Our institute tests underwater navigation by camera and sonar in indoor freshwater basins.
We need a hovering autonomous underwater vehicle as a test bed for this work.

1. Volume and cost: two vehicles a year. Aim for 45,000 dollars each, without the sensors.
2. Size: at most 1.65 m long and 650 mm wide over everything, to fit our trolley. At most 80 kg in air without the sonar.
3. Motion: hold position, turn on the spot, and run at 0.25 m/s ahead, astern, sideways, up and down.
4. Water: fresh, to 10 m deep, IP68.
5. Endurance: two hours at that speed on one charge. Our chargers serve 25.9 V lithium packs. Charging must not open any dry space.
6. Sensors: a forward and a downward camera with light, a scale reference in the forward picture, and our Doppler log (body 90 mm, head 120 mm across, 2 kg), looking straight down.
7. Payload: a removable imaging sonar, 8 kg in air and 1 kg in water, under the forebody. We make its cradle to suit your fixing points. It must go on from outside, and needs power and Ethernet. The vehicle must float level within 3 degrees with and without it.
8. Link: a 3 mm optical fibre tether that carries no power. It can pull with 180 N, and under load may not bend tighter than 30 mm radius.
9. Lifting: by crane on two slings. Either lifting point must bear the vehicle with its sonar alone; take 800 N.
10. Safety: people stand beside it at launch, so no propeller may turn out of the water. It needs a stop on the hull that a hand can reach. On a leak or a lost link it must come up by itself and stay up.
11. Service: a level thruster must be changeable without disturbing the dry electronics.

**Design reasoning**

**What the basin asks for**

Sideways is the hardest level move. A hull 1.5 m long and 280 mm across, with a drag coefficient of 1.2, takes ½ × 1000 × 0.25² × 0.42 × 1.2 = 16 N. If the tether's 180 N belongs to a carriage speed of 1 m/s, it adds 180 × 0.25² = 11 N. That makes 27 N. Up and down, the cowls add area, and the vehicle's spare buoyancy must be held down: about 38 N.

In air, I size the structure for 70 kg. With the sonar that is 78 × 9.81 = 765 N, so 800 N on one lifting point is right.

**Flooded hull, two dry housings**

A single dry capsule of this size displaces 87 litres. It would have to weigh 87 kg to dive, over the limit of 80. So the fairing floods, and only the electronics stay dry, in two tubes 220 mm across and 499 and 371 mm long. Foam makes up the buoyancy.

One long tube would have its connectors at the hull's ends, behind the domes. With two tubes, all the housings' connectors face a 165 mm gap in the middle. Two skins with four screws each cover it. The upper one comes off for charging, and the housings stay shut.

**Six thrusters in 1.5 metres**

Two upright tunnels in the domes give heave and pitch. For level motion, two more tunnels crosswise would each take at least 84 mm of hull: 1,668 mm in all, too long. Four pods on the flanks, at 45 degrees, need no length. Their mouths stand 250 mm from the middle, for a beam of 571 mm over their grilles. At 300 mm the beam would be 671 mm, over the limit.

The hull stands close behind each pod, so a pod works well only when it blows outward. Every level move therefore takes at least two pods:

- Ahead, astern or sideways: 2 × 32 × cos 45° = 45 N continuous, against 27 N needed. Sideways, the tether pulls 0.44 m behind the pods' middle and turns the hull: 11 × 0.44 − 16 × 0.065 = 4 N m. Holding the heading takes 26, 19 and 7 N from three pods.
- Turning: 32 N × 0.58 m = 19 N m.
- Up and down: 2 × 32 = 64 N, against 38 N.

Through an open mouth a finger would reach a pod's blades, 16 mm inside. So bars cross every mouth, less than 8 mm apart as seen along the duct: the pods' are printed in one with the cowls, and the tunnels' are left standing in the domes' sheet. On the tail dome's slope the gaps themselves measure up to 9.6 mm, still less than a test finger's 12 mm, and the blades lie some 50 mm behind them. They close 27% of a mouth. The thrusts above are for open mouths; less than a fifth can go before the sideways move falls short.

**A motor without a shaft seal**

All six units share one motor. The three-bladed propeller is 76 mm across in a 78 mm duct. It gives about 45 N at 3,400 rpm for 0.57 N m, in bursts; the motor's rated 0.4 N m holds 32 N. The hardest move asks 26 N of one thruster, or 0.33 N m, so a gearbox gains nothing.

A dry motor needs a rotating seal, which wears. Here the stator is potted and the rotor runs wet, in flanged polymer bushes that water lubricates. Thrust loads their flanges with less than 0.5 MPa.

A milled 6061 bracket carries each pod by the motor's back. At its 28 × 8 mm root, 45 N on a 26 mm lever gives about 4 MPa. Two pins 50 mm apart aim it, because the nozzle has only 1 mm of gap in its cowl.

**Housings that slide out of the ends**

At 10 m the pressure is 0.1 MPa, and the 9 mm wall sees a hoop stress of 0.1 × 220 / 18 = 1.2 MPa. The M4 threads in the tube's ends need the wall, not the pressure. Each cap has two radial O-rings. The inner caps carry 13 ports each; the outer ones carry the end frames.

Five identical rings, 20 mm thick, hold the tubes in 220.4 mm bores. Two side rails and two keel rails, 30 × 8 mm, join them. The lugs are 16 mm stainless plate bolted to two rings. With 800 N in the middle, the bar over a lug's eye sees 800 × 35 / 4 = 7,000 N mm, less than 30 MPa. Hung from one lug, the hull tilts: even with all 800 N across the plate, the eye's two 10 mm legs see 800 × 30 = 24,000 N mm, about 30 MPa. The steel yields at about 205 MPa.

**Hanging the sonar through the drain slots**

Each keel rail has two M6 threads behind a fore drain slot, so a straight driver reaches them from outside. The sonar's centre lies 45 mm ahead of the front pair, which then takes 61 N a screw. With 80 N on one thread, the rail between its rings sees about 25 MPa.

Nineteen stainless plates of 82 g in water trim the vehicle, and all stay on with the sonar. To make up its 1 kg, twelve would have to come off, eight of them behind the nose dome. Instead, five more of the hull's foam blocks come loose with the vehicle, to be strapped to the cradle: 5 × 0.22 × 0.9 = 0.99 kg of lift. They belong no lower than the sonar, and centred within 20 mm of it both along and across the hull; 20 mm one way tilts the vehicle by 1.8 degrees, and both ways by 2.5.

**Two a year: no moulds**

A laminate fairing needs moulds that a few hulls can't repay. The skins are 2 mm 5052 aluminium, laser cut and rolled, and both domes are spun to one radius, then laser cut. Rings, thruster brackets and lugs are milled, and housings, caps and motor parts turned. Trays and end plates are cut and bent from 4 mm sheet, and foam is milled from closed-cell board good for 30 m.

Nozzles, tunnels, propellers and cowls have shapes that only printing makes cheaply at this number. They are sintered PA12; a cowl in filament would need supports inside its duct. The cost aim decides the short vent strips ahead of the aft cowls: they are separate pieces in cheaper filament-printed ASA.

**Power, stop and surfacing**

Two bought 25.9 V, 500 Wh packs split the load: thrusters aft, services forward. Sideways at speed, the three pods take about 127, 80 and 18 W at 70% efficiency. With the tunnels that is some 240 W, or 2.1 hours. The services take about 75 W, and up to 78 W more at the sonar's fuse: 3.3 hours.

A magnetic switch on the back opens the thruster contactor. An immersion switch, about 9 mm above the highest blade, must also be wet before the contactor can close. On a leak or a second of silence, the aft controller drives both tunnels up for a minute. It needs nothing from the fore housing. Their 64 N, for open mouths, lifts about 6.5 litres of flood; the grilles lower that.

**Cables and tether**

Leads turn in the middle bay and run fore and aft through windows in the rings. Thrusters, cameras, lamps and lasers each have a plug of their own out there, so the harness stays in the frame.

The tether's strength member is potted in a termination held by a saddle with two M4 screws. A restrictor of 30 mm radius guides the loaded fibre; elsewhere it bends at 15 mm or more.

**Assembly and service**

Frame first, then the closed and vacuum-tested housings, harness, end frames, skins, pods and lamps. The middle bay shuts last.

A pod comes off after its cowl, one plug and two M5 screws; at the aft pods, the vent strip comes off first. To remove a housing, open the middle bay, unplug it and take out three keeper screws. With the dome, its foam and the end frame off, the housing slides out.

**Check against the brief**

1. Cost: not costed; a priced parts list must be set against the 45,000 dollars before release. Common rings, caps and motors, printed shapes and no moulds serve it.
2. Size: met, 1,500 mm long and 571 mm wide. Mass: the allowance of 70 kg is under 80; the tally is 62.7 kg, to be weighed.
3. Motion: for open mouths, thrust suffices on paper for speed and turning, sideways with little to spare unless the tether's cleat moves as under 5; both, and holding position, are to be tested with the grilles on, also with the sonar's drag.
4. 10 m, IP68: stresses are low; to be tested under pressure.
5. Two hours: not shown. Sideways, 2.1 hours by estimate for open duct mouths leave almost nothing for the grilles. The tether's cleat must move toward the pods' middle, or the thruster pack must grow; then to be tested with the grilles on. Charging opens no housing, but a skin must come off.
6. Sensors: cameras, log and scale met, the scale by two lasers 302 mm apart. With both lamps ahead, the downward camera would depend on the basin's own light, so the port lamp stands upright in a taller collar and shines down. That leaves each camera one lamp of 20 W; whether it is enough, above all ahead, is to be tested.
7. Sonar: Ethernet met. Power is 25.9 V and up to 78 W; the buyer has yet to say whether that suits the sonar. The power connectors have no data contacts, so its port has the cameras' 8-way 3 A type: two contacts for power and four for Ethernet. The 25.9 V uses one that the 12 V sensors leave free, so that a swapped plug harms none. Going on from outside is met for the cradle and the trim, but missed for the lead, which plugs in behind a middle skin. It must end in a plug outside a drain slot; its way there past the other leads, and a place for the plug when the sonar is off, have to be worked out. Level within 3 degrees is to be proved in the trim tank.
8. Tether: 30 mm radius met where the tether leads down from the hull. Missed for other pulls: they bend the fibre over the restrictor's end, which has no such radius. It must flare there at 30 mm or more. Pulls in other directions, and the saddle's 180 N, are then to be tested.
9. Lifting: the lug holds 800 N by calculation; the rings and rails behind it are to be proof-loaded.
10. Safety: stop met. Grilles keep fingers out of the duct mouths; their cost in thrust is to be measured. Behind a pod its cowl does the same: the intakes are 8 mm wide, and the open ends lie some 95 mm or more from the blades. The interlock holds only for a level hull: with one end tilted up, that end's tunnel propeller can leave the water while the switch, near the middle, is still wet. Missed. Each thruster needs its own immersion switch, and a dry one must open the contactor; their places, for every tilt, and their ports have to be worked out. With a lost link, a dry vehicle floats up on about 0.8 kg of reserve. A flooded one is held up for one minute only, then sinks again: missed. On a leak, a lift bag must fill: π/4 × 2.02² × 4.99 = 16 litres, the longer tube's whole inside, is enough. Its gas and place have to be worked out.
11. Pod change: met.

Weak spots I accept:

- The nozzle's 1 mm gap is nearly used up if all tolerances add.
- The centre of gravity is only about 10 mm below the centre of buoyancy, so the vehicle rights itself gently.
- Foam heavier than 100 kg/m³ costs trim plates.
- The trim stacks have no room for the extra weight that sea water would need.

**A propeller in air, and a hull that sinks again**

The model that follows still lacks the change asked under 5, the sonar's outside plug asked under 7, the flare asked under 8, and the immersion switches and the lift bag asked under 10. All of them must be in before its release.

design.py (build123d, millimetres) builds the pieces and their assembly, and ends with product, the parts list, where each made piece names the folder of its shop programs. Its other words: bodies: what moves as one, the first standing still; joins: how the copies of a body hold; joints: a tree, each at 0 in the pose drawn; cables: drawn only; order: each copy with the way it comes from, and how far; show: about six seconds of the product at work; stands: false if it is held, hung or bolted down; mounted: what a wall, door or bench holds; yearly: how many are made in a year; spec: the ratings, loads, sizes and flows of such a product; drives: what moves each axis; tools: tool points with their payload; balances: it walks, flies, swims or balances. Part 1 of 4:

FILE: design.py
"""Hovering autonomous underwater vehicle: a flooded fairing round two dry housings, with six thrusters."""

from collections import namedtuple
from functools import cache
from math import atan2, cos, degrees, radians, sin, sqrt, tan

from build123d import *


# ---------------------------------------------------------------- sizes
# Stations run from the tail tip to the nose, y points to port, and angles round the hull rise from port.

LENGTH, HULL_R, SKIN = 1500, 140, 2
AXIS_Z = 450  # the vehicle hangs by its links
INNER_R = HULL_R - SKIN
SEAMS, SEAM_GAP = (145, 655, 840, 1222), 0.6
SLOT_ANGLE = 11  # half of the open slot along each flank
SKIN_SCREW_ANGLES, SKIN_SCREW_OFF = (15, 165, 195, 345), 6
STERN_PLATE_LENGTH, STERN_SCREW_ANGLE, STERN_SCOOP, STERN_SCOOP_D = 53, 9, 6, 60
DRAINS_X, DRAIN_LENGTH, DRAIN_WIDTH, DRAIN_ANGLE = (400, 1035), 160, 12, 41
NOTCH_LENGTH, NOTCH_ANGLES = 28, (41, 68)  # from the keel line
NOSE_PORT_D, SOUNDER_PORT_D, SOUNDER_Z, BELLY_PORT_D, BELLY_PORT_X = 57, 29, 57, 45, 1408
FLOOD_HOLE_D, FLOOD_HOLE_ANGLES, LOW_HOLE_X, LOW_HOLE_ANGLE = 8, (11, 34), 1345, 47
TAIL_HOLE_D = 10
STROBE_X, SWITCH_X, PUCK_D, PUCK_HIGH, PUCK_STEM, PUCK_DEEP = 178, 628, 26, 3, 12, 10
HUMP_X, LOOP_X, LOOP_ANGLE, GROMMET_HOLE, LOOP_PLUG_LENGTH = (883, 915), (1160, 1238), 85, 10, 36

# Frame
RINGS_X = (SEAMS[0], 470, *SEAMS[1:])
RING_R, RING_BORE, RING_T = INNER_R - 0.2, 220.4, 20
RAIL_W, RAIL_T, RAIL_SEAT, RAIL_PLAY = 30, 8, 122, 0.4
RAIL_FACE = RAIL_SEAT + RAIL_T
RAIL_START, RAIL_END = RINGS_X[0] - RING_T / 2, RINGS_X[-1] + RING_T / 2
SIDE_ANGLES, KEEL_ANGLES = (0, 180), (232, 308)
RELIEF_R = 4.2
LANE_R, LANE_W, LANE_ANGLES = 124, 14, (21, 38)  # cable windows below the side rails, and a hole at the top
BOLT_Y, BOLT_Z = 17, 123  # pairs of bolts through the top and the bottom of a ring
KEEPER_ANGLES, KEEPER_SEAT, KEEPER_NOTCH, KEEPER_OFF = (45, 135, 270), 126, 17.5, 5  # the keepers stand clear of the seams, in the middle bay
SONAR_X, HARD_POINTS_X = 1150, (1025, 1105)  # M6 threads in both keel rails take the imaging sonar's cradle, whose feet stand in the fore drain slots
HARD_POINT_OFF = round(HULL_R * sin(radians(270 - DRAIN_ANGLE - KEEL_ANGLES[0])))  # from the middle of a rail to the middle of its slot
ANODE_D, ANODE_HIGH, ANODE_STUD, CAP_ANODE_Z, RAIL_ANODE_X = 30, 20, 6, 35, 690

# Trim: three stacks of like plates, one under the nose dome and one on each side of the middle bay
TRIM_W, TRIM_T, TRIM_LENGTH, TRIM_PITCH = 30, 5, 80, 60
NOSE_TRIMS, SIDE_TRIMS, SIDE_TRIM_Y = 11, 4, 63
TRIM_BAR_X, TRIM_BAR_Z, TRIM_BAR_T, TRIM_BAR_PITCH = 1356, -45, 10, 16

# Lifting points
LUG_W, LUG_T, LUG_FOOT, LUG_TOP, LUG_CORNER, LUG_EDGE = 55, 16, 112, 182, 7, 2
LUG_EYE_W, LUG_EYE_Z, LUG_EYE_R = 35, (141, 171), 6.5
LUGS_X = tuple(x + (RING_T + LUG_T) / 2 for x in (RINGS_X[1], RINGS_X[3]))
LINK_ROD, LINK_W, LINK_LENGTH, LINK_Z, LINK_GATE = 6, 33, 66, 196, 15
GATE_PIN, GATE_EYE_D, GATE_EYE = 5, 8, (8, 23)  # the eyes below and above the gate's mouth

# Pressure housings
TUBE_D, TUBE_WALL, SEAL_BORE, SEAL_DEPTH = 220, 9, 203, 26
LEAD_IN_D, LEAD_IN_ANGLE, LEAD_IN_EDGE, LEAD_IN_BLEND = 206.2, 20, 0.5, 3  # the thickest O-ring stands at 204.7, and meets only the ramp
CAP_T, SPIGOT_D, SPIGOT_LENGTH, CAP_RECESS_D, BLIND_FLOOR = 14, SEAL_BORE - 0.2, 22, 188, -3
CAP_SCREW_R, CAP_SCREWS, JACK_ANGLE = 106.25, 6, 30
CAP_RING_BORE, CAP_CORD, GROOVE_D, GROOVE_W, GROOVES_Z = 193, 3.5, 197.5, 4.7, (-8, -16)  # radial glands to ISO 3601-2: 2.3 % of stretch, 20 % of squeeze
AFT_TUBE_X = (RINGS_X[0] + CAP_T / 2, RINGS_X[2] + RING_T / 2 - CAP_T)
FORE_TUBE_X = (RINGS_X[3] - RING_T / 2 + CAP_T, RINGS_X[4] - CAP_T / 2)
PORT_R, PORT_THREAD, PORT_ANGLES = 80, 10, (-25, -4, 17, 38, 59, 80)  # on each side of a port cap
INNER_PORT = (52, 35)  # radius and angle of one more port, on one side
CONNECTOR_HIGH, CONNECTOR_STEM, POWER_PLUG_D, SLIM_PLUG_D = 40, 20, 13, 9  # a slim plug passes the skins' holes and the pucks' nuts

# Racks in the housings, measured from the port cap's inner face
SHEET, BEND_R = 4, 5
TRAY_Z, TRAY_W, TRAY_END_W, TRAY_NECK, TRAY_BOLT_Y = -62, 146, 100, 28, 30
DECK_Z, DECK_W, DECK_END_W, DECK_NECKS, DECK_BOLT_Y = 24, 176, 64, (100, 60), 20
RACK_FLANGE, RACK_BOLT_UP = 30, 20
RACKS_LENGTH, GUIDE_D, GUIDE_T = (460, 332), 199, 8
PACK, PACKS_U, PEG_D, PEG_OFF = (190, 110, 70), (190, 190), 8, 70  # thruster bank aft, service bank forward
STRAP_T, STRAP_W, STRAP_BOLT_Y = 2, 40, 66.5
PAD, PAD_GAP = (36, 100, 3), 2  # foam under each strap, squeezed by a third
STRAP_HIGH = PACK[2] + PAD_GAP
DRIVER, DRIVER_U, DRIVERS_Y = (60, 24, 14), 148, (-72, -44, -15, 15, 44, 72)
CONTACTOR, CONTACTOR_AT = (44, 40, 40), (392, -45)
CONVERTER, CONVERTER_AT = (70, 50, 22), (110, -45)
COMPUTER, COMPUTER_AT = (96, 90, 44), (222, -24)
ATTITUDE, ATTITUDE_AT = (36, 50, 26), (268, 55)
FIBRE_UNIT, FIBRE_UNIT_AT = (36, 50, 30), (196, 55)
FUSE_BLOCK, FUSE_BLOCK_AT = (40, 22, 20), (68, 36)  # across the fore tray, where a finger reaches it from the side
EAR, EAR_T = 6, 3  # each unit's screws stand this far beyond its ends
BOARD_T, BOARD_INSET, SPACER = 1.6, 5, 8
POWER_BOARD, POWER_BOARD_AT = (100, 150), (280, 0)
SUPERVISOR, SUPERVISORS_AT = (90, 70), ((395, 38), (110, 42))
DRIVER_PLUGS = [(-36, y) for y in (-55, -33, -11, 11, 33, 55)]  # sockets of the power board
BUS_PLUG = (36, 0)
DRIVER_PLUG, BATTERY_PLUG = (5.2, 10.2, 20), (8.2, 15.6, 24)  # XT30, XT60
SIGNAL_PLUG, SENSE_PLUG, WATER_PLUG, PULSE_PLUG = (7.4, 5.8, 10), (9.9, 5.8, 10), (12.4, 5.8, 10), (22.4, 5.8, 10)  # XH of 2, 3, 4 and 8 ways
PROBE_PLUG, DATA_PLUG, INTERLOCK_PLUG = (5.9, 4.5, 8), (7.9, 4.5, 8), (9.9, 4.5, 8)  # PH of 2, 3 and 4 ways
XH_PITCH, PH_PITCH = 2.5, 2
DRIVER_PINS, BATTERY_PINS = (5, 1.8), (7.2, 4.5)  # pitch and hole of the XT30 and the XT60
PROBE, PROBES_U, PROBE_HOLES_U, DESICCANT_U = (24, 14, 33), (352, 62), (330, 40), 190  # a probe ends 2 above the tube's floor
DECK_WAY_D, DECK_WAY_AT = 13, (342, 68)  # grommets for the leads that rise through trays and deck
SUPERVISOR_PLUGS = {
    "supply": (-31, 28), "reserve": (-20, 28), "link": (-9, 28), "stop": (2, 28), "leak": (13, 28), "sense": (27, 28),
    "pulses": (-22, -28), "water": (-1, -28), "out 1": (13, -28), "out 2": (27, -28),
}
# Sockets are alike only where swapped leads do no harm.
PlugKind = namedtuple("PlugKind", "size pitch uses")
PLUG_KINDS = {
    "Signal plug": PlugKind(SIGNAL_PLUG, XH_PITCH, ["supply", "reserve", "out 2"]),
    "Pulse plug": PlugKind(PULSE_PLUG, XH_PITCH, ["pulses"]),
    "Sense plug": PlugKind(SENSE_PLUG, XH_PITCH, ["sense"]),
    "Water plug": PlugKind(WATER_PLUG, XH_PITCH, ["water"]),
    "Probe plug": PlugKind(PROBE_PLUG, PH_PITCH, ["leak"]),
    "Data plug": PlugKind(DATA_PLUG, PH_PITCH, ["link"]),
    "Interlock plug": PlugKind(INTERLOCK_PLUG, PH_PITCH, ["stop", "out 1"]),
}
PLUG_FOR = {use: plug for plug, kind in PLUG_KINDS.items() for use in kind.uses}

# Thruster pods
POD_MIDDLE, MOUTH_OFF, MOUTH_Y, POD_ANGLE = 685, 160, 250, 45
NOZZLE_D, DUCT_BORE, NOZZLE_LENGTH, NOZZLE_PROUD = 84, 78, 48, 18
NOZZLE_GAP = 1  # all round, to the cowl
COWL_WALL, COWL_GAP, COWL_SEAT = 2.6, 0.3, HULL_R + 0.4
# Sections of a cowl: along the hull from the mouth, centre from the hull's axis, half depth, half height
HORN = [(-250, 132, 26, 28), (-230, 132, 26, 28), (-210, 132, 26.5, 28.5), (-190, 132, 28, 30), (-170, 132, 32, 33.5), (-150, 132, 41, 39), (-130, 134, 52, 44), (-110, 142, 62, 45)]
COWL_R, COWL_LEAN, COWL_ROLL = 45, 30, 45  # leant and rolled so, a cowl stands in the powder bed in one piece
GUSSET = [(-100, 132, 40, 34), (-70, 132, 58, 37), (-40, 132, 72, 36), (-15, 132, 77, 32.5), (5, 132, 73, 30.5), (20, 132, 58, 29.5), (35, 132, 41, 28.5), (50, 132, 31, 28), (63, 132, 27, 28)]
INTAKES_Z, INTAKE_W, INTAKE_HIGH = (-90, -114, -138), 8, 55
GRILLE_PITCH, GRILLE_BAR, GRILLE_T, GRILLE_RIM = 10, 2.5, 3, 1  # finger-proof bars across every duct's mouth; thickness and rim are the cowls'
STRIP_END, STRIP_SLOTS, STRIP_SLOT_W, STRIP_SLOT_ANGLE = 168, (86, 125), 7, 56  # the aft cowls' long ends are pieces of their own
COWL_SCREWS_X, STRIP_SCREW_X, BOSS_D, BOSS_SEAT, END_SCOOP, SCOOP_HALF = (-205, 52), 103, 13, 140, 9, 24
LIP_X, LIP_Y = 4, 137.7  # the fore cowls' lips let the middle bay's skins lift past them
TUNNELS_X = (93, 1285)
TUNNEL_MOUTH_Z, TUNNEL_TWIST, TUNNEL_LEAD_Z, TUNNEL_PAD, TUNNEL_SCREW_X = 75, 70, -68, 16, 22
TUNNEL_FLAT, TUNNEL_FLAT_Z = 1.5, 107  # depth and start of the flats that keep the aft tunnel off the first ring

# Motor with a potted stator and a wet rotor, measured from the duct's mouth
MOTOR_D, STATOR_D, STATOR_BORE, STATOR_LENGTH, ROTOR_D, ROTOR_LENGTH = 46, 34, 20.4, 48, 19, 48
HUB_Z, HUB_T, STRUT_W, STRUT_HIGH = -46, 6, 4, 9
MOTOR_CAP_T, MOTOR_SPIGOT, PILOT_D, PILOT_HIGH, CAN_LENGTH = 6, 5, 33, 2, 64
CAN_Z = HUB_Z - MOTOR_CAP_T
MOTOR_MIDDLE, MOTOR_BACK = CAN_Z - CAN_LENGTH / 2, CAN_Z - CAN_LENGTH - MOTOR_CAP_T
MOTOR_SCREW_R, LEAD_R, LEAD_HOLE, MOTOR_LEAD_D, BUSH_LENGTH = 20, 12.2, 6, 4.5, 16
CAN_RIB_D, CAN_RIB = 32, (-5.5, -9)  # the stator's stop
BEARING_BORE, BEARING_D, BEARING_LENGTH, BEARING_PRESS = 8, 10, 10, 0.04  # flanged plain bush to ISO 3547, lubricated by the water
THRUST_D, THRUST_T, END_FLOAT = 15, 1, 0.4  # the bushes' flanges take the thrust: one from the shaft's collar, the other from the rotor's end ring
SHAFT_D, SHAFT_END = BEARING_BORE - 0.06, MOTOR_BACK + 1
STATOR_END = CAN_Z + CAN_RIB[1] - STATOR_LENGTH
ROTOR_END = CAN_Z - CAN_LENGTH + MOTOR_SPIGOT + THRUST_T + END_FLOAT / 2
SHAFT_COLLAR = (CAN_Z - MOTOR_SPIGOT - THRUST_T - END_FLOAT / 2, ROTOR_END + ROTOR_LENGTH)
PROP_BORE, PROP_SEAT, DRIVE_WASHER, PROP_WASHER = 6, 5.96, (6.4, 18, 1.6), (5.3, 15, 1.2)  # large washers to ISO 7093
SHAFT_TIP, SHAFT_THREAD, THREAD_END, RELIEF_W, RELIEF_D = -3, 5, -14, 2, 3.8
PIN_D, PIN_HOLE, PIN_LENGTH, PIN_Z = 2.5, 2.48, 16, -33
PROP_D, PROP_PITCH, BLADES, PROP_Z, PROP_BACK, PROP_FRONT = 76, 94, 3, -24, -35, -12
BLADE = [(10, 18, 4), (17, 24, 3.4), (24, 31, 2.8), (31, 34, 2.2), (40, 28, 1.8)]  # radius, chord, thickness
BRACKET_W, BRACKET_X, BRACKET_SCREWS_X = 28, (-148, -66), (-129, -115)  # in the pod's frame
FOOT_PINS_X, FOOT_PIN_D, FOOT_PIN_LENGTH, FOOT_PIN_FIT = (-90, -140), 4, 14, 0.02  # a round and a diamond pin aim a pod: tight in the rail, free in the foot
PIN_COLLAR_D, PIN_COLLAR_T = 6, 1
FOOT_T, HEEL_CHAMFER, FLANGE_D, FLANGE_T, ROOT_R = 10, 2.5, 48, 8, 5.2

# Nose and tail frames, measured from the blind cap's outer face
PLATE_Y, PLATE_HIGH, PLATE_FLANGE_Y, PLATE_BOLT = 48, 100, 78, (68, 35)
CAP_FACES_X = (AFT_TUBE_X[0] - CAP_T, FORE_TUBE_X[1] + CAP_T)
TAIL_PLATE = [(50, 50), (80, 25)]
NOSE_PLATE = [(90, 50), (130, 80), (195, 80), (228, 35)]
CHEEK_R, CHEEK_RIM, CHEEK_SEAT, CHEEK_POCKET = 137, 7, 20, 16
CHEEK_START, CHEEK_SCREWS = (20, 29), ([(45, 35), (45, -35)], [(110, 0), (170, 0)])  # tail, nose
SADDLE_R, SADDLE_LENGTH, SADDLE_ANGLE, SADDLE_CHANNEL = (110.6, INNER_R - 0.1), 69, 13, 30
SADDLES_X = [start + k * SADDLE_LENGTH for start, count in ((155.5, 4), (496.5, 2), (866.5, 5)) for k in range(count)]
BELLY_BLOCKS_X = SADDLES_X
BROW_X, BROW_Z, BROW_W = (1329, 1412), 12, 88
BLOCK_ANGLE, SHOULDER_ANGLE = 27, 47

# Cameras, echo sounder and Doppler log
CAMERA_D, CAMERA_BORE, CAMERA_LENGTH, CAMERA_FLOOR, CAMERA_THREAD, CAMERA_PITCH = 52, 41, 56, 8, 9, 1
WINDOW_D, WINDOW_T, WINDOW_CORD, WINDOW_GROOVE_D, WINDOW_GROOVE_W = 45, 8, 2, 42, 2.7
BEZEL_D, BEZEL_BORE, BEZEL_LIP, BEZEL_SKIRT = 58, 38, 3, 9
FRONT_CAMERA_X, DOWN_CAMERA_Z = 1487, -108
SOUNDER_STEM = 24
CLAMP_T, CLAMP_BACK, CLAMP_WALL, CLAMP_ARM, CLAMP_SCREWS_Y, CLAMP_EAR = 16, 42, 7, 30, (7, 23), 38
DOPPLER_X = (SEAMS[1] + SEAMS[2]) / 2
DOPPLER_D, DOPPLER_HEAD_D, DOPPLER_Z, DOPPLER_SCREW_R, DOPPLER_PORT_D = 90, 120, (-122, -87, 8), 53, 124

# Lamps and laser pointers
LAMP_Y, LAMP_X, LAMP_D, LAMP_HEAD_D, LAMP_HEAD, LAMP_LENGTH, LENS_D = 176, 1280, 32, 56, 56, 172, 48
LAMP_RIBS, LAMP_RIB_START, LAMP_RIB_PITCH, LAMP_TAIL_CAP = 6, 80, 4, 24
COLLAR_X, COLLAR_T, COLLAR_WALL, COLLAR_SCREW_Z, COLLAR_EAR = 1212, 12, 3.5, 6, 24
DOWN_COLLAR_T = 22  # the port lamp stands upright in it, and lights the downward camera's picture
BAR_X, BAR_FOOT_END, BAR_Y, BAR_W, BAR_SCREWS_X = (1150, 1340), 1217, (140.5, 147.5), 24, (1160, 1186)
ARM_X, ARM_T, ARM_W, ARM_SCREW_Z, LASER_AT, LASER_D, ARM_EYE_D = 1326, 10, 8, 6, (151, -52), 14, 22

# Tether
TETHER_D, FIBRE_BEND, PLUG_X, PLUG_AT, PLUG_SCREW_OFF = 3, 15, 742, (158, -22), 18
CLEAT_X, CLEAT_HIGH, CLEAT_SCREW_Z, CLEAT_PLAY = 246, 13, 10.5, 0.2
WAIST_D, WAIST_LENGTH, TERMINATION_W, TERMINATION_END, BOOT_LENGTH = 8, 16, 12, 4, 14  # the tether's termination
RESTRICTOR_D, RESTRICTOR_R, RESTRICTOR_TILT = 7, 30, 14  # it holds the loaded fibre to ten diameters' radius

# In-line connectors between the harness and the units' short leads, placed by their mating faces
POWER_HALF, SLIM_HALF, LAMP_PLUG_LENGTH, PLUG_NOSE, SLEEVE_WALL = 25, 18, 20, 6, 1.5
POD_PLUG_AT, LASER_PLUG_AT = (-167, 145.5, -13.5), (1186, 141, -19.5)  # under a cowl's horn, in the pod's frame; under a lamp bar
TUNNEL_PLUGS_X, CAMERA_PLUG_X, END_PLUG_Y = (126.5, 1240), 1252.5, 118  # upright behind the domes' rims, clear of a housing's way out
SLACK_Y, SLACK_Z = 85, 46  # from there each lead loops back to its end frame

INSERT_D, INSERT_LENGTH = 5.6, 8  # holes for heat-set inserts M4 in printed pieces
WASHER_T = 0.8
PITCH = {3: 0.5, 4: 0.7, 5: 0.8, 6: 1, 8: 1.25, 10: 1.5, 12: 1.75}
CLEAR = {3: 3.4, 4: 4.5, 5: 5.5, 6: 6.6, 8: 9}
TAP_DRILL = {3: 2.5, 4: 3.3, 5: 4.2, 6: 5, 8: 6.8, 10: 8.5}
BASE = (Align.CENTER, Align.CENTER, Align.MIN)
HANG = (Align.CENTER, Align.CENTER, Align.MAX)
UP, DOWN = (0, 0, 1), (0, 0, -1)

# ---------------------------------------------------------------- features

# kind: "through", "flat" (a counterbore), "reamed", "sunk" (countersunk), "sunk and reamed", "tapped" (blind) or "tapped through"
Bore = namedtuple("Bore", "at along d depth kind", defaults=["through"])


def round_z(r, angle, z=0):
    return Vector(r * cos(radians(angle)), r * sin(radians(angle)), z)


def round_x(x, r, angle):
    return Vector(x, r * cos(radians(angle)), r * sin(radians(angle)))


def radial(r, angle, z, d, depth, kind="through"):
    """A hole from radius r toward the Z axis."""
    return Bore(round_z(r, angle, z), round_z(-1, angle), d, depth, kind)


def bolt_circle(r, count, z, along, d, depth, kind="through", start=0):
    return [Bore(round_z(r, start + k * 360 / count, z), along, d, depth, kind) for k in range(count)]


def drilled_depth(hole):
    """A blind thread has three pitches of plain hole under it."""
    return hole.depth + 3 * PITCH[hole.d] if hole.kind == "tapped" else hole.depth


def drill(holes):
    tools = []
    for hole in holes:
        r = hole.d / 2
        side = [(r, -1), (r, hole.depth + 0.5), (0, hole.depth + 0.5)]
        if hole.kind == "flat":
            side = [(r, -1), (r, hole.depth), (0, hole.depth)]
        elif hole.kind.startswith("sunk"):
            side = [(r + 3.25, -1), (r, 2.25), *side[1:]]
        elif hole.kind == "tapped":
            core, deep = TAP_DRILL[hole.d] / 2, drilled_depth(hole)
            side = [(r, -1), (r, hole.depth), (core, hole.depth), (core, deep), (0, deep + 0.6 * core)]
        section = Face(Wire.make_polygon([(x, 0, z) for x, z in [(0, -1), *side]]))
        tools.append(Plane(hole.at, z_dir=hole.along) * Solid.revolve(section, 360, Axis.Z))
    add(tools, mode=Mode.SUBTRACT)


def turn(profile, mode=Mode.ADD):
    """Revolves (radius, z) corners about Z."""
    with BuildSketch(Plane.XZ) as section:
        Polygon(*profile, align=None)
    revolve(section.sketch, Axis.Z, mode=mode)


def sleeve(bore, outside, length):
    """A ring about the origin, as a groove takes it out."""
    return Pos(0, 0, -length / 2) * Solid.make_cylinder(outside / 2, length).cut(Solid.make_cylinder(bore / 2, length))


def sector(inner, outer, start, end):
    with BuildSketch() as face:
        with BuildLine():
            CenterArc((0, 0), inner, start, end - start)
            CenterArc((0, 0), outer, start, end - start)
            for angle in (start, end):
                Line(round_z(inner, angle), round_z(outer, angle))
        make_face()
    return face.sketch


def bent(corners, thickness, radius):
    """The edge view of a bent sheet, from the corners of its middle line."""
    with BuildSketch() as face:
        with BuildLine():
            FilletPolyline(*corners, radius=radius + thickness / 2)
            offset(amount=thickness / 2, side=Side.BOTH)
        make_face()
        for end, near in ((corners[0], corners[1]), (corners[-1], corners[-2])):
            with Locations(Location(end, degrees(atan2(end[1] - near[1], end[0] - near[0])))):
                Rectangle(thickness, thickness + 0.2, align=(Align.MIN, Align.CENTER), mode=Mode.SUBTRACT)
    return face.sketch


def both_sides(half):
    """An outline that is symmetric about its first axis."""
    return [*[(u, -v) for u, v in half], *half[::-1]]


def capsule(radius, straight):
    """A dome toward +X on a cylinder that reaches back from the origin."""
    with BuildPart() as body:
        with BuildSketch():
            with BuildLine():
                Polyline((0, radius), (-straight, radius), (-straight, 0), (radius, 0))
                CenterArc((0, 0), radius, 0, 90)
            make_face()
        revolve(axis=Axis.X)
    return body.part


# ---------------------------------------------------------------- fairing

NOSE_SKIRT = LENGTH - HULL_R - SEAMS[-1] - SEAM_GAP / 2
TAIL_SKIRT = SEAMS[0] - HULL_R - SEAM_GAP / 2
NOSE_TUNNEL_Z, TAIL_TUNNEL_Z = TUNNELS_X[1] - (LENGTH - HULL_R), HULL_R - TUNNELS_X[0]
BELLY_PORT_Z = BELLY_PORT_X - (LENGTH - HULL_R)


def dome_screws(skirt):
    return [radial(HULL_R, a, SKIN_SCREW_OFF - SEAM_GAP / 2 - skirt, CLEAR[4], SKIN + 1) for a in SKIN_SCREW_ANGLES]


NOSE_HOLES = [
    *dome_screws(NOSE_SKIRT),
    *[Bore(Vector(s * cos(radians(a)), 0, sin(radians(a))) * HULL_R, (-s * cos(radians(a)), 0, -sin(radians(a))), FLOOD_HOLE_D, SKIN + 1) for a in FLOOD_HOLE_ANGLES for s in (1, -1)],
    *[radial(HULL_R, a, LOW_HOLE_X - (LENGTH - HULL_R), FLOOD_HOLE_D, SKIN + 1) for a in (-LOW_HOLE_ANGLE, 180 + LOW_HOLE_ANGLE)],
    radial(HULL_R, LOOP_ANGLE, LOOP_X[1] - (LENGTH - HULL_R), GROMMET_HOLE, SKIN + 1),
]


def grille_gaps():
    """What the bars leave open of a duct's mouth: seen along the duct, nowhere as much as 8 wide."""
    with BuildSketch() as gaps:
        Circle(DUCT_BORE / 2)
        with Locations([(0, k * GRILLE_PITCH) for k in range(-3, 4)]):
            Rectangle(HULL_R, GRILLE_BAR, mode=Mode.SUBTRACT)
        Rectangle(GRILLE_BAR, HULL_R, mode=Mode.SUBTRACT)
    return gaps.sketch


def dome(skirt, centre_hole, tunnel_z):
    """A spun end with its tip along Z and the tunnel's barred mouths along Y."""
    with BuildPart() as shell:
        with BuildSketch(Plane.XZ):
            add(sector(INNER_R, HULL_R, 0, 90))
            with Locations((INNER_R, 0)):
                Rectangle(SKIN, skirt, align=(Align.MIN, Align.MAX))
        revolve(axis=Axis.Z)
        Cylinder(centre_hole / 2, LENGTH, mode=Mode.SUBTRACT)
        with BuildSketch(Plane((0, -LENGTH, tunnel_z), (1, 0, 0), (0, 1, 0))):
            add(grille_gaps())
        extrude(amount=2 * LENGTH, mode=Mode.SUBTRACT)
    return shell.part


def make_nose_dome():
    with BuildPart() as nose:
        add(dome(NOSE_SKIRT, NOSE_PORT_D, NOSE_TUNNEL_Z))
        with Locations((0, SOUNDER_Z)):
            Cylinder(SOUNDER_PORT_D / 2, HULL_R, align=BASE, mode=Mode.SUBTRACT)
        with Locations((0, 0, BELLY_PORT_Z)):
            Cylinder(BELLY_PORT_D / 2, HULL_R, rotation=(90, 0, 0), align=BASE, mode=Mode.SUBTRACT)
        drill(NOSE_HOLES)
    return nose.part


def make_tail_dome():
    with BuildPart() as tail:
        add(dome(TAIL_SKIRT, TAIL_HOLE_D, TAIL_TUNNEL_Z))
        drill(dome_screws(TAIL_SKIRT))
    return tail.part


def wrapped(edge, height):
    """An edge of the flat sheet, as it is seen from the axis on a plane at this height once the sheet is rolled."""
    count = 24 if edge.is_closed else 5
    points = [edge @ (k / (count - (not edge.is_closed))) for k in range(count)]
    return Edge.make_spline([(p.X, height * tan(p.Y / (HULL_R - SKIN / 2)), height) for p in points], periodic=edge.is_closed)


def rolled(length, half_angle, openings):
    """A rolled sheet that arches over the X axis. An opening is (x, angle from the crown, length, width, corner radius), with its edges square to the sheet."""
    with BuildPart() as sheet:
        with BuildSketch(Plane.YZ.offset(SEAM_GAP / 2)):
            add(sector(INNER_R, HULL_R, 90 - half_angle, 90 + half_angle))
        extrude(amount=length - SEAM_GAP)
        for x, angle, long, wide, corner in openings:
            with BuildSketch(mode=Mode.PRIVATE) as outline:
                if 2 * corner == long == wide:
                    Circle(corner)
                elif 2 * corner == wide:
                    SlotOverall(long, wide)
                else:
                    RectangleRounded(long, wide, corner)
            place = Pos(x, 0, 0) * Rot(-angle, 0, 0)
            if wide < 20:
                add(Solid.extrude(place * Pos(0, 0, INNER_R - 3) * outline.face(), round_x(0, 8, 90 - angle)), mode=Mode.SUBTRACT)
            else:
                rims = [Wire([wrapped(edge, r) for edge in outline.edges()]) for r in (0.8 * HULL_R, 1.1 * HULL_R)]
                add(place * Solid.make_loft(rims, ruled=True), mode=Mode.SUBTRACT)
    return sheet.part


def hole_in_sheet(x, angle, d):
    return (x, angle, d, d, d / 2)


def skin(bay, openings):
    """The sizes of half of the fairing between two seams, with a screw at each corner."""
    start, end = SEAMS[bay : bay + 2]
    screws = [hole_in_sheet(x, s * (90 - SKIN_SCREW_ANGLES[0]), CLEAR[4]) for x in (start + SKIN_SCREW_OFF, end - SKIN_SCREW_OFF) for s in (1, -1)]
    return end - start, 90 - SLOT_ANGLE, [(x - start, *rest) for x, *rest in screws + openings]


def lug_window(x):
    return (x, 0, LUG_T + 2, LUG_W + 3, 1)


def drains(x):
    return [(x, s * DRAIN_ANGLE, DRAIN_LENGTH, DRAIN_WIDTH, DRAIN_WIDTH / 2) for s in (1, -1)]


NOTCH_W = round(HULL_R * radians(NOTCH_ANGLES[1] - NOTCH_ANGLES[0]))
AFT_UPPER_SKIN = skin(0, [lug_window(LUGS_X[0]), *[hole_in_sheet(x, 0, PUCK_STEM + 0.5) for x in (STROBE_X, SWITCH_X)]])
MID_UPPER_SKIN = skin(1, [hole_in_sheet(DOPPLER_X, 0, 5)])  # air vent
FORE_UPPER_SKIN = skin(2, [lug_window(LUGS_X[1]), *[hole_in_sheet(x, 0, GROMMET_HOLE) for x in (*HUMP_X, LOOP_X[0])]])
AFT_LOWER_SKIN = skin(0, drains(DRAINS_X[0]))
MID_LOWER_SKIN = skin(1, [hole_in_sheet(DOPPLER_X, 0, DOPPLER_PORT_D)])  # the Doppler log looks through it
FORE_LOWER_SKIN = skin(2, [*drains(DRAINS_X[1]), *[(SEAMS[-1], s * sum(NOTCH_ANGLES) / 2, 2 * NOTCH_LENGTH, NOTCH_W, 2) for s in (1, -1)]])
STERN_PLATE = STERN_PLATE_LENGTH, SLOT_ANGLE - 0.2, [
    *[hole_in_sheet(SKIN_SCREW_OFF, s * STERN_SCREW_ANGLE, CLEAR[3]) for s in (1, -1)],
    hole_in_sheet(STERN_PLATE_LENGTH - STERN_SCOOP + STERN_SCOOP_D / 2, 0, STERN_SCOOP_D),
]


def make_aft_upper_skin():
    return rolled(*AFT_UPPER_SKIN)


def make_mid_upper_skin():
    return rolled(*MID_UPPER_SKIN)


def make_fore_upper_skin():
    return rolled(*FORE_UPPER_SKIN)


def make_aft_lower_skin():
    return rolled(*AFT_LOWER_SKIN)


def make_mid_lower_skin():
    return rolled(*MID_LOWER_SKIN)


def make_fore_lower_skin():
    return rolled(*FORE_LOWER_SKIN)


def make_stern_plate():
    return rolled(*STERN_PLATE)


# ---------------------------------------------------------------- pods
# A pod's frame has X along the hull toward the middle and Y outward; its duct's frame has Z out of the mouth.

DUCT = Plane((0, MOUTH_Y, 0), x_dir=round_z(1, 90 + POD_ANGLE), z_dir=round_z(1, POD_ANGLE)).location
POD = DUCT.inverse()
NEST = Rot(0, -90, 0) * Rot(COWL_ROLL, 0, 0) * Rot(0, 0, -COWL_LEAN)


def oval(x, centre, deep, high):
    points = [Vector(x, centre - deep * cos(radians(a)), high * sin(radians(a))) for a in range(0, 360, 15)]
    return Wire([Edge.make_spline(points, periodic=True, parameters=list(range(25)))])


def flowing(rows, wall=0):
    """A smooth body through oval sections or, with a wall, the room in it, which runs past both ends."""
    sections = []
    for k, (x, centre, deep, high) in enumerate(rows):
        before, after = rows[max(k - 1, 0)], rows[min(k + 1, len(rows) - 1)]
        slope = (after[1] + after[2] - before[1] - before[2]) / (after[0] - before[0])
        past = bool(wall) * ((k == len(rows) - 1) - (k == 0))
        sections.append(oval(x + past, centre + past * slope, deep - wall * sqrt(1 + slope**2), high - wall))
    return Solid.make_loft(sections)


def screw_boss(x, within):
    """A pillar from the rail up into the wall of a cowl, counterbored for its screw."""
    with BuildPart(mode=Mode.PRIVATE) as pillar:
        with Locations(Plane((x, RAIL_FACE, 0), z_dir=(0, 1, 0))):
            Cylinder(BOSS_D / 2, COWL_R, align=BASE)
        add(within, mode=Mode.INTERSECT)
    add(pillar.part)
    top = RAIL_FACE + COWL_R
    drill([Bore((x, top, 0), (0, -1, 0), 7.6, top - BOSS_SEAT, "flat"), Bore((x, BOSS_SEAT, 0), (0, -1, 0), CLEAR[4], BOSS_SEAT - RAIL_FACE)])


def seat_on_hull(end, way):
    """Cuts a cowl clear of the skin, and scoops its free end back toward the crest."""
    Cylinder(COWL_SEAT, LENGTH, rotation=(0, 90, 0), mode=Mode.SUBTRACT)
    radius = (SCOOP_HALF**2 + END_SCOOP**2) / (2 * END_SCOOP)
    with Locations((end + way * (radius - END_SCOOP), 0, 0)):
        Cylinder(radius, LENGTH, rotation=(90, 0, 0), mode=Mode.SUBTRACT)


def make_cowl():
    tube = [(x, MOUTH_Y + x * tan(radians(POD_ANGLE)), COWL_R / cos(radians(POD_ANGLE)), COWL_R) for x in range(HORN[-1][0] + 20, 40, 20)]
    past_mouth = DUCT * Pos(0, 0, -NOZZLE_PROUD) * Solid.make_cylinder(3 * COWL_R, 4 * COWL_R)
    with BuildPart() as shell:
        add(flowing(HORN + tube))
        add(past_mouth, mode=Mode.SUBTRACT)
        add(flowing(GUSSET))
        add(flowing(GUSSET, COWL_WALL), mode=Mode.SUBTRACT)
        add(flowing(HORN + tube, COWL_WALL), mode=Mode.SUBTRACT)
        with Locations(DUCT * Pos(0, 0, NOZZLE_GAP + GRILLE_T)):
            Cylinder(COWL_R + GRILLE_RIM, NOZZLE_PROUD + NOZZLE_GAP + GRILLE_T + 2, align=HANG)
        with Locations(DUCT * Pos(0, 0, NOZZLE_GAP)):
            Cylinder(NOZZLE_D / 2 + NOZZLE_GAP, NOZZLE_LENGTH + 2 * NOZZLE_GAP, align=HANG, mode=Mode.SUBTRACT)
        with BuildSketch(Plane(DUCT)):
            add(grille_gaps())
        extrude(amount=COWL_R, mode=Mode.SUBTRACT)
        seat_on_hull(HORN[0][0], -1)
        with Locations((LIP_X, 0, 0)):
            Box(LENGTH, LIP_Y, LENGTH, align=(Align.MIN, Align.MIN, Align.CENTER), mode=Mode.SUBTRACT)
        with BuildSketch(Plane(DUCT * Plane.YZ.offset(COWL_R / 2).location)):
            with Locations([(0, z) for z in INTAKES_Z]):
                SlotOverall(INTAKE_HIGH, INTAKE_W)
        extrude(amount=COWL_R, mode=Mode.SUBTRACT)
        for x, rows in zip(COWL_SCREWS_X, (HORN + tube, GUSSET)):
            screw_boss(x, flowing(rows, COWL_WALL / 2))
    with BuildPart() as cowl:
        add(NEST * shell.part)
    return cowl.part


def make_vent_strip():
    start, centre, deep, high = GUSSET[-1]
    with BuildPart() as strip:
        with BuildSketch(Plane.YZ.offset(start + COWL_GAP)):
            with Locations((centre, 0)):
                Ellipse(deep, high)
                Ellipse(deep - COWL_WALL, high - COWL_WALL, mode=Mode.SUBTRACT)
        extrude(amount=STRIP_END - start - COWL_GAP)
        seat_on_hull(STRIP_END, 1)
        for x in STRIP_SLOTS:
            for out in (5, deep + 1):
                with BuildSketch(Plane((x, centre + out, 0), UP, (0, 1, 0))):
                    SlotOverall(2 * out * tan(radians(STRIP_SLOT_ANGLE)), STRIP_SLOT_W)
            loft(ruled=True, mode=Mode.SUBTRACT)
        screw_boss(STRIP_SCREW_X, flowing([(x, centre, deep, high) for x in (start, STRIP_END)], COWL_WALL / 2))
    return strip.part


def spider():
    """The hub that a motor is screwed to, on three struts that reach a duct's wall."""
    with BuildPart() as hub:
        with Locations((0, 0, HUB_Z)):
            Cylinder(MOTOR_D / 2 + 1, HUB_T, align=BASE)
            with PolarLocations(MOTOR_D / 2 - 2, 3, start_angle=60):
                Box((DUCT_BORE - MOTOR_D) / 2 + 3, STRUT_W, STRUT_HIGH, align=(Align.MIN, Align.CENTER, Align.MIN))
        drill([Bore((0, 0, HUB_Z), UP, PILOT_D + 0.3, HUB_T), *bolt_circle(MOTOR_SCREW_R, 3, HUB_Z, UP, CLEAR[3], HUB_T)])
    return hub.part


def make_nozzle():
    with BuildPart() as nozzle:
        Cylinder(NOZZLE_D / 2, NOZZLE_LENGTH, align=HANG)
        Cylinder(DUCT_BORE / 2, NOZZLE_LENGTH, align=HANG, mode=Mode.SUBTRACT)
        fillet(nozzle.edges().filter_by(GeomType.CIRCLE), 1)
        add(spider())
    return nozzle.part


TUNNEL_MOTOR = Pos(0, 0, TUNNEL_MOUTH_Z) * Rot(0, 0, TUNNEL_TWIST)
TUNNEL_HOLES = [Bore((x, s * PLATE_Y, 0), (0, -s, 0), INSERT_D, INSERT_LENGTH + 2, "flat") for x in (-TUNNEL_SCREW_X, TUNNEL_SCREW_X) for s in (1, -1)]


def tunnel(from_centre):
    """An upright duct, from_centre toward the tip of its dome, trimmed to the dome's inside."""
    with BuildPart() as duct:
        Cylinder(NOZZLE_D / 2, 2 * HULL_R)
        Box(2 * TUNNEL_SCREW_X + TUNNEL_PAD, 2 * PLATE_Y, TUNNEL_PAD)
        Cylinder(DUCT_BORE / 2, 2 * HULL_R, mode=Mode.SUBTRACT)
        add(Pos(-from_centre, 0, 0) * capsule(INNER_R - 0.6, HULL_R), mode=Mode.INTERSECT)
        add(TUNNEL_MOTOR * spider())
        drill([*TUNNEL_HOLES, radial(NOZZLE_D / 2, TUNNEL_TWIST + 60, TUNNEL_LEAD_Z, LANE_W, 5)])
    return duct.part


def make_aft_tunnel():
    """Its ends pass the first ring with a flat each, so that the tail frame seats on the blind cap alone."""
    with BuildPart() as duct:
        add(tunnel(TAIL_TUNNEL_Z))
        with BuildSketch(Plane.YZ.offset(TUNNEL_FLAT - NOZZLE_D / 2)):
            Rectangle(NOZZLE_D, 2 * HULL_R)
            Rectangle(NOZZLE_D, 2 * TUNNEL_FLAT_Z, mode=Mode.SUBTRACT)
        extrude(amount=-2 * TUNNEL_FLAT, mode=Mode.SUBTRACT)
    return duct.part


def make_fore_tunnel():
    return tunnel(NOSE_TUNNEL_Z)


PROP_HOLES = [Bore((0, 0, PROP_FRONT), DOWN, PROP_BORE, PROP_FRONT - PROP_BACK, "reamed")]


def make_right_propeller():
    """Three twisted blades on a cone. The nut clamps it between two washers with 1.5 N m; the drive pin lies free in a slot in its back."""
    sections = []
    for radius, chord, thick in BLADE:
        slant = degrees(atan2(PROP_PITCH, radians(360) * radius))
        sections.append(Rot(slant - 90, 0, 0) * oval(radius, 0, thick / 2, chord / 2))
    blade = Pos(0, 0, PROP_Z) * Solid.make_loft(sections)
    with BuildPart() as screw:
        with PolarLocations(0, BLADES):
            add(blade)
        Cylinder(PROP_D / 2, NOZZLE_LENGTH, align=HANG, mode=Mode.INTERSECT)
        with BuildSketch(Plane.XZ):
            with BuildLine():
                Polyline((19, PROP_BACK), (0, PROP_BACK), (0, PROP_FRONT), (10, PROP_FRONT))
                RadiusArc((10, PROP_FRONT), (19, PROP_BACK), 36)
            make_face()
        revolve(axis=Axis.Z)
        drill(PROP_HOLES)
        with Locations((0, 0, PIN_Z + PIN_D / 2 + 0.3)):
            Box(PIN_LENGTH + 1, PIN_D + 0.2, 5, align=HANG, mode=Mode.SUBTRACT)
    return screw.part


def make_left_propeller():
    with BuildPart() as left:
        add(make_right_propeller().mirror(Plane.XZ))
    return left.part


# ---------------------------------------------------------------- motor

CAN_HOLES = [*bolt_circle(MOTOR_SCREW_R, 3, 0, DOWN, 3, 10, "tapped"), *bolt_circle(MOTOR_SCREW_R, 3, -CAN_LENGTH, UP, 3, 10, "tapped")]
CAN_BORE = STATOR_D + 0.06  # the stator is bonded in
CAN_MOUTH, CAN_EDGE = [(CAN_BORE / 2 + 0.5, 0), (CAN_BORE / 2, -0.5)], [(MOTOR_D / 2 - 0.3, 0), (MOTOR_D / 2, -0.3)]
CAN_STOP = [[(CAN_BORE / 2, z), (CAN_RIB_D / 2, z)] for z in CAN_RIB]


def make_motor_can():
    end = [*CAN_MOUTH[::-1], *CAN_EDGE]
    with BuildPart() as can:
        turn([*end, *[(r, -CAN_LENGTH - z) for r, z in end[::-1]], *CAN_STOP[1], *CAN_STOP[0][::-1]])
        drill(CAN_HOLES)
    return can.part


# One end cap serves both ends; the holes between its screws flood the rotor and its bushes, and one passes the lead.
# The lead's plug is moulded on once the lead is through the cap, and a motor is changed whole.
MOTOR_CAP_END = MOTOR_CAP_T + PILOT_HIGH
MOTOR_CAP_HOLES = [*bolt_circle(MOTOR_SCREW_R, 3, MOTOR_CAP_T, DOWN, CLEAR[3], MOTOR_CAP_T), *bolt_circle(LEAD_R, 3, MOTOR_CAP_END, DOWN, LEAD_HOLE, MOTOR_CAP_END + MOTOR_SPIGOT, start=60)]
MOTOR_CAP_SPIGOT = [(STATOR_D / 2 - 0.5, -MOTOR_SPIGOT), (STATOR_D / 2, 0.5 - MOTOR_SPIGOT), (STATOR_D / 2, 0), (MOTOR_D / 2 - 0.3, 0), (MOTOR_D / 2, 0.3)]
MOTOR_CAP_FACE = [(PILOT_D / 2 - 0.5, MOTOR_CAP_END), (PILOT_D / 2, MOTOR_CAP_END - 0.5), (PILOT_D / 2, MOTOR_CAP_T), (MOTOR_D / 2 - 0.3, MOTOR_CAP_T), (MOTOR_D / 2, MOTOR_CAP_T - 0.3)]
MOTOR_CAP_SEAT = [(BEARING_D / 2 + 0.4, -MOTOR_SPIGOT), (BEARING_D / 2, 0.4 - MOTOR_SPIGOT)]


def make_motor_cap():
    with BuildPart() as cap:
        turn([*MOTOR_CAP_SPIGOT, *MOTOR_CAP_FACE[::-1], (BEARING_D / 2, MOTOR_CAP_END), *MOTOR_CAP_SEAT[::-1]])
        drill(MOTOR_CAP_HOLES)
    return cap.part


SHOULDER_Z = PROP_BACK - DRIVE_WASHER[2]
SHAFT_NOSE = [(SHAFT_THREAD / 2 - 0.6, SHAFT_TIP), (SHAFT_THREAD / 2, SHAFT_TIP - 0.6), (SHAFT_THREAD / 2, THREAD_END - RELIEF_W), (PROP_SEAT / 2 - 0.2, THREAD_END - RELIEF_W), (PROP_SEAT / 2, THREAD_END - RELIEF_W - 0.2)]
SHAFT_FRONT = [(PROP_SEAT / 2, SHOULDER_Z), (SHAFT_D / 2 - 0.3, SHOULDER_Z), (SHAFT_D / 2, SHOULDER_Z - 0.3), (SHAFT_D / 2, SHAFT_COLLAR[0]), (THRUST_D / 2 - 0.3, SHAFT_COLLAR[0]), (THRUST_D / 2, SHAFT_COLLAR[0] - 0.3)]
SHAFT_BACK = [(SHAFT_D / 2 - 0.5, SHAFT_END), (SHAFT_D / 2, SHAFT_END + 0.5), (SHAFT_D / 2, SHAFT_COLLAR[1]), (THRUST_D / 2 - 0.3, SHAFT_COLLAR[1]), (THRUST_D / 2, SHAFT_COLLAR[1] + 0.3)]
SHAFT_HOLES = [radial(PROP_BORE / 2, 0, PIN_Z, PIN_HOLE, PROP_BORE, "reamed")]


def make_shaft():
    with BuildPart() as shaft:
        turn([(0, SHAFT_TIP), *SHAFT_NOSE, *SHAFT_FRONT, *SHAFT_BACK[::-1], (0, SHAFT_END)])
        turn([(RELIEF_D / 2, THREAD_END), (SHAFT_D, THREAD_END), (SHAFT_D, THREAD_END - RELIEF_W), (RELIEF_D / 2, THREAD_END - RELIEF_W)], Mode.SUBTRACT)
        drill(SHAFT_HOLES)
    return shaft.part


FLANGE_BACK, FOOT_TOP = MOTOR_BACK - FLANGE_T, RAIL_FACE + FOOT_T
FLANGE_HOLES = bolt_circle(MOTOR_SCREW_R, 3, MOTOR_BACK, DOWN, CLEAR[3], FLANGE_T)
FOOT_HOLES = [
    Bore((POD * Pos(x, RAIL_FACE, 0)).position, Plane(POD).y_dir, d, FOOT_T, kind)
    for stations, d, kind in ((BRACKET_SCREWS_X, CLEAR[5], "through"), (FOOT_PINS_X, FOOT_PIN_D + FOOT_PIN_FIT, "sunk and reamed")) for x in stations
]
FLANGE_BORE, FLANGE_BORE_DEPTH = PILOT_D + 0.3, FLANGE_T + 3


def bracket_profile():
    """Seen from above: a foot on the side rail, and a flange that leans back over it."""
    (heel, toe), slope = BRACKET_X, tan(radians(POD_ANGLE))
    front, back = [(DUCT * Pos(FLANGE_D / 2 + 1, 0, z)).position for z in (MOTOR_BACK, FLANGE_BACK)]
    root = Vector(back.X + (back.Y - FOOT_TOP) * slope, FOOT_TOP)
    with BuildSketch() as profile:
        Polygon((heel, RAIL_FACE), (toe, RAIL_FACE), (toe, front.Y - (toe - front.X) / slope), front, back, root, (heel, FOOT_TOP), align=None)
        fillet(profile.vertices().sort_by_distance(root)[0], ROOT_R)
        chamfer(profile.vertices().sort_by_distance((heel, FOOT_TOP))[0], HEEL_CHAMFER)
    return POD * profile.sketch


def flange_outline():
    with BuildSketch() as outline:
        Circle(FLANGE_D / 2)
        Rectangle(FLANGE_D, BRACKET_W, align=(Align.MAX, Align.CENTER))
        fillet([v for v in outline.vertices() if -FLANGE_D / 2 < v.X < 0], 10.5)
    return outline.sketch


def make_thruster_bracket():
    """It carries the motor by its rear cap, and two pins in the rail aim it, so that the nozzle stays off the cowl; in the duct's frame."""
    with BuildPart() as bracket:
        extrude(bracket_profile(), FLANGE_D, both=True)
        with BuildSketch(Plane.XY.offset(FLANGE_BACK)):
            Circle(MOUTH_Y)
            add(flange_outline(), mode=Mode.SUBTRACT)
        extrude(amount=2 * FLANGE_T, mode=Mode.SUBTRACT)
        with Locations([(0, s * (BRACKET_W + FLANGE_D) / 2, FLANGE_BACK) for s in (1, -1)]):
            Box(MOUTH_Y, FLANGE_D, MOUTH_Y, align=HANG, mode=Mode.SUBTRACT)
        drill([Bore((0, 0, MOTOR_BACK), DOWN, FLANGE_BORE, FLANGE_BORE_DEPTH, "flat"), *FLANGE_HOLES, *FOOT_HOLES])
    return bracket.part


# ---------------------------------------------------------------- frame

RING_BOLT_HOLES = [Bore((y, z, RING_T / 2), DOWN, CLEAR[size], RING_T) for z, size in ((BOLT_Z, 8), (-BOLT_Z, 6)) for y in (-BOLT_Y, BOLT_Y)]
RING_RIM_HOLES = [
    *[radial(RAIL_SEAT, a, 0, 5, RAIL_SEAT - RING_BORE / 2, "tapped through") for a in SIDE_ANGLES + KEEL_ANGLES],
    *[radial(RING_R, a, z, 4, 10, "tapped") for a in SKIN_SCREW_ANGLES for z in (-SKIN_SCREW_OFF, SKIN_SCREW_OFF)],
    *[radial(RING_R, a + s * STERN_SCREW_ANGLE, SKIN_SCREW_OFF, 3, 7, "tapped") for a in SIDE_ANGLES for s in (1, -1)],
    *[radial(KEEPER_SEAT, a, KEEPER_OFF, CLEAR[5], KEEPER_SEAT - RING_BORE / 2) for a in KEEPER_ANGLES],
]


def ring_outline():
    first, last = LANE_ANGLES
    inset = RELIEF_R * sin(radians(45)) - 0.3
    with BuildSketch() as ring:
        Circle(RING_R)
        Circle(RING_BORE / 2, mode=Mode.SUBTRACT)
        with Locations([Location(round_z(RAIL_SEAT, a), a) for a in SIDE_ANGLES + KEEL_ANGLES]):
            Rectangle(RAIL_W, RAIL_W + RAIL_PLAY, align=(Align.MIN, Align.CENTER), mode=Mode.SUBTRACT)
            with Locations([(inset, s * ((RAIL_W + RAIL_PLAY) / 2 - inset)) for s in (1, -1)]):
                Circle(RELIEF_R, mode=Mode.SUBTRACT)
        with Locations([Location(round_z(KEEPER_SEAT, a), a) for a in KEEPER_ANGLES]):
            RectangleRounded(RAIL_W, KEEPER_NOTCH, RELIEF_R, align=(Align.MIN, Align.CENTER), mode=Mode.SUBTRACT)
        for start in (-last, 180 + first):
            SlotArc(Edge.make_circle(LANE_R, start_angle=start, end_angle=start + last - first), LANE_W, mode=Mode.SUBTRACT)
        with Locations((0, LANE_R)):
            Circle(LANE_W / 2, mode=Mode.SUBTRACT)
    return ring.sketch


def make_frame_ring():
    """One ring serves all five stations; the fourth is turned round, so that its keepers face the middle bay."""
    with BuildPart() as ring:
        extrude(ring_outline(), RING_T / 2, both=True)
        drill(RING_BOLT_HOLES + RING_RIM_HOLES)
    return ring.part

def through_rail(x, d, kind="through", y=0):
    return Bore((x - RAIL_START, y, RAIL_T), DOWN, d, RAIL_T, kind)


def at_pods(x):
    """The aft and the fore station of a place in the pod's frame."""
    return [POD_MIDDLE - MOUTH_OFF + x, POD_MIDDLE + MOUTH_OFF - x]


RAIL_HOLES = [through_rail(x, CLEAR[5]) for x in RINGS_X]
HARD_POINTS = [through_rail(x, 6, "tapped through", HARD_POINT_OFF) for x in HARD_POINTS_X]
KEEL_RAIL_HOLES = RAIL_HOLES + HARD_POINTS
SIDE_RAIL_HOLES = [
    *RAIL_HOLES,
    *[through_rail(x, FOOT_PIN_D - FOOT_PIN_FIT, "reamed") for pin in FOOT_PINS_X for x in at_pods(pin)],
    *[through_rail(x, 5, "tapped through") for x in (*at_pods(BRACKET_SCREWS_X[0]), *at_pods(BRACKET_SCREWS_X[1]), *BAR_SCREWS_X)],
    *[through_rail(x, 4, "tapped through") for x in (*at_pods(COWL_SCREWS_X[0]), *at_pods(COWL_SCREWS_X[1]), at_pods(STRIP_SCREW_X)[0], RAIL_ANODE_X, PLUG_X - PLUG_SCREW_OFF, PLUG_X + PLUG_SCREW_OFF)],
    *[through_rail(CLEAT_X, 4, "tapped through", s * CLEAT_SCREW_Z) for s in (1, -1)],
]


def rail(holes):
    with BuildPart() as bar:
        Box(RAIL_END - RAIL_START, RAIL_W, RAIL_T, align=(Align.MIN, Align.CENTER, Align.MIN))
        drill(holes)
    return bar.part


def make_side_rail():
    return rail(SIDE_RAIL_HOLES)


def make_keel_rail():
    """One rail serves both sides: the starboard one is turned over, so that its hard points lie behind the drain slot too."""
    return rail(KEEL_RAIL_HOLES)


LUG_HOLES = [*[Bore((y, BOLT_Z, LUG_T / 2), DOWN, 8, LUG_T, "tapped through") for y in (-BOLT_Y, BOLT_Y)], Bore((0, LANE_R, LUG_T / 2), DOWN, LANE_W, LUG_T)]


def lug_outline():
    with BuildSketch() as plate:
        with Locations((0, LUG_FOOT)):
            Rectangle(LUG_W, LUG_TOP - LUG_FOOT, align=(Align.CENTER, Align.MIN))
        chamfer(plate.vertices().group_by(Axis.Y)[-1], LUG_CORNER)
        with Locations((0, LUG_EYE_Z[0])):
            RectangleRounded(LUG_EYE_W, LUG_EYE_Z[1] - LUG_EYE_Z[0], LUG_EYE_R, align=(Align.CENTER, Align.MIN), mode=Mode.SUBTRACT)
    return plate.sketch


def make_lifting_lug():
    with BuildPart() as lug:
        extrude(lug_outline(), LUG_T / 2, both=True)
        chamfer([e for face in lug.faces().filter_by(Axis.Z) for e in face.inner_wires()[0].edges()], LUG_EDGE)
        drill(LUG_HOLES)
    return lug.part


TRIM_HOLES = [Bore((s * TRIM_PITCH / 2, 0, TRIM_T), DOWN, CLEAR[5], TRIM_T) for s in (1, -1)]


def make_trim_weight():
    with BuildPart() as weight:
        Box(TRIM_LENGTH, TRIM_W, TRIM_T, align=BASE)
        drill(TRIM_HOLES)
    return weight.part


TRIM_BAR_HOLES = [
    *[Bore((s * PLATE_Y, t * TRIM_BAR_PITCH / 2, 0), (-s, 0, 0), 4, 10, "tapped") for s in (1, -1) for t in (1, -1)],
    *[Bore((s * TRIM_PITCH / 2, 0, TRIM_BAR_T / 2), DOWN, 5, TRIM_BAR_T, "tapped through") for s in (1, -1)],
]


def make_trim_bar():
    """It spans the nose plates, and the nose's trim weights hang under it."""
    with BuildPart() as bar:
        Box(2 * PLATE_Y, TRIM_W, TRIM_BAR_T)
        drill(TRIM_BAR_HOLES)
    return bar.part


DOPPLER_SPAN = SEAMS[2] - SEAMS[1] - RING_T
DOPPLER_WEB_TOP = DOPPLER_Z[1] + SHEET
WING_HOLES = [Bore((t * TRIM_PITCH / 2, s * SIDE_TRIM_Y, DOPPLER_WEB_TOP), DOWN, 5, SHEET, "tapped through") for s in (1, -1) for t in (1, -1)]


def doppler_bridge():
    leg, web = (DOPPLER_SPAN - SHEET) / 2, DOPPLER_Z[1] + SHEET / 2
    foot, neck, half = -BOLT_Z - 9, leg - 14, SIDE_TRIM_Y + TRIM_W / 2 + 1
    with BuildPart() as bracket:
        extrude(Plane.XZ * bent([(-leg, foot), (-leg, web), (leg, web), (leg, foot)], SHEET, BEND_R), HULL_R, both=True)
        with BuildSketch():
            Polygon(*both_sides([(-DOPPLER_SPAN, 28), (-neck, 28), (-45, half), (45, half), (neck, 28), (DOPPLER_SPAN, 28)]), align=None)
            Circle(DOPPLER_D / 2 + 0.3, mode=Mode.SUBTRACT)
        extrude(amount=-HULL_R, mode=Mode.INTERSECT)
        drill(bolt_circle(DOPPLER_SCREW_R, 4, DOPPLER_Z[1], UP, CLEAR[5], SHEET, start=45))
        drill([Bore((-DOPPLER_SPAN / 2, y, -BOLT_Z), (1, 0, 0), CLEAR[6], DOPPLER_SPAN) for y in (-BOLT_Y, BOLT_Y)])
    return bracket.part


def make_doppler_bracket():
    """A bridge between the middle bay's rings; the log's head is screwed up against it, and trim weights lie on its wings."""
    with BuildPart() as bracket:
        add(doppler_bridge())
        drill(WING_HOLES)
    return bracket.part


END_PLATE_Y = PLATE_Y + SHEET


def end_plate(outline):
    """One side of the nose or tail frame; X points away from the blind cap and Y outward."""
    with BuildPart() as plate:
        edge = bent([(SHEET / 2, PLATE_FLANGE_Y), (SHEET / 2, PLATE_Y + SHEET / 2), (outline[-1][0] + 1, PLATE_Y + SHEET / 2)], SHEET, BEND_R)
        extrude(edge, HULL_R, both=True)
        with BuildSketch(Plane.XZ):
            Polygon(*both_sides([(-1, PLATE_HIGH / 2), *outline]), align=None)
        extrude(amount=-HULL_R, mode=Mode.INTERSECT)
        drill([Bore((0, PLATE_BOLT[0], z), (1, 0, 0), CLEAR[5], SHEET) for z in (-PLATE_BOLT[1], PLATE_BOLT[1])])
    return plate.part


def in_plate(places, d, kind):
    return [Bore((u, END_PLATE_Y, z), (0, -1, 0), d, SHEET, kind) for u, z in places]


TUNNELS_U = [abs(x - face) for x, face in zip(TUNNELS_X, CAP_FACES_X)]
TUNNEL_SCREWS = [[(u + s * TUNNEL_SCREW_X, 0) for s in (1, -1)] for u in TUNNELS_U]
CLAMP_MIDDLE = CLAMP_BACK - CLAMP_T / 2
CLAMP_SCREWS = [*[(FRONT_CAMERA_X - CLAMP_MIDDLE - CAP_FACES_X[1], y) for y in CLAMP_SCREWS_Y], *[(BELLY_PORT_X - y - CAP_FACES_X[1], DOWN_CAMERA_Z + CLAMP_MIDDLE) for y in CLAMP_SCREWS_Y]]
TRIM_BAR_SCREWS = [(TRIM_BAR_X + s * TRIM_BAR_PITCH / 2 - CAP_FACES_X[1], TRIM_BAR_Z) for s in (1, -1)]
TAIL_PLATE_HOLES = in_plate(TUNNEL_SCREWS[0], CLEAR[4], "sunk") + in_plate(CHEEK_SCREWS[0], 4, "tapped through")
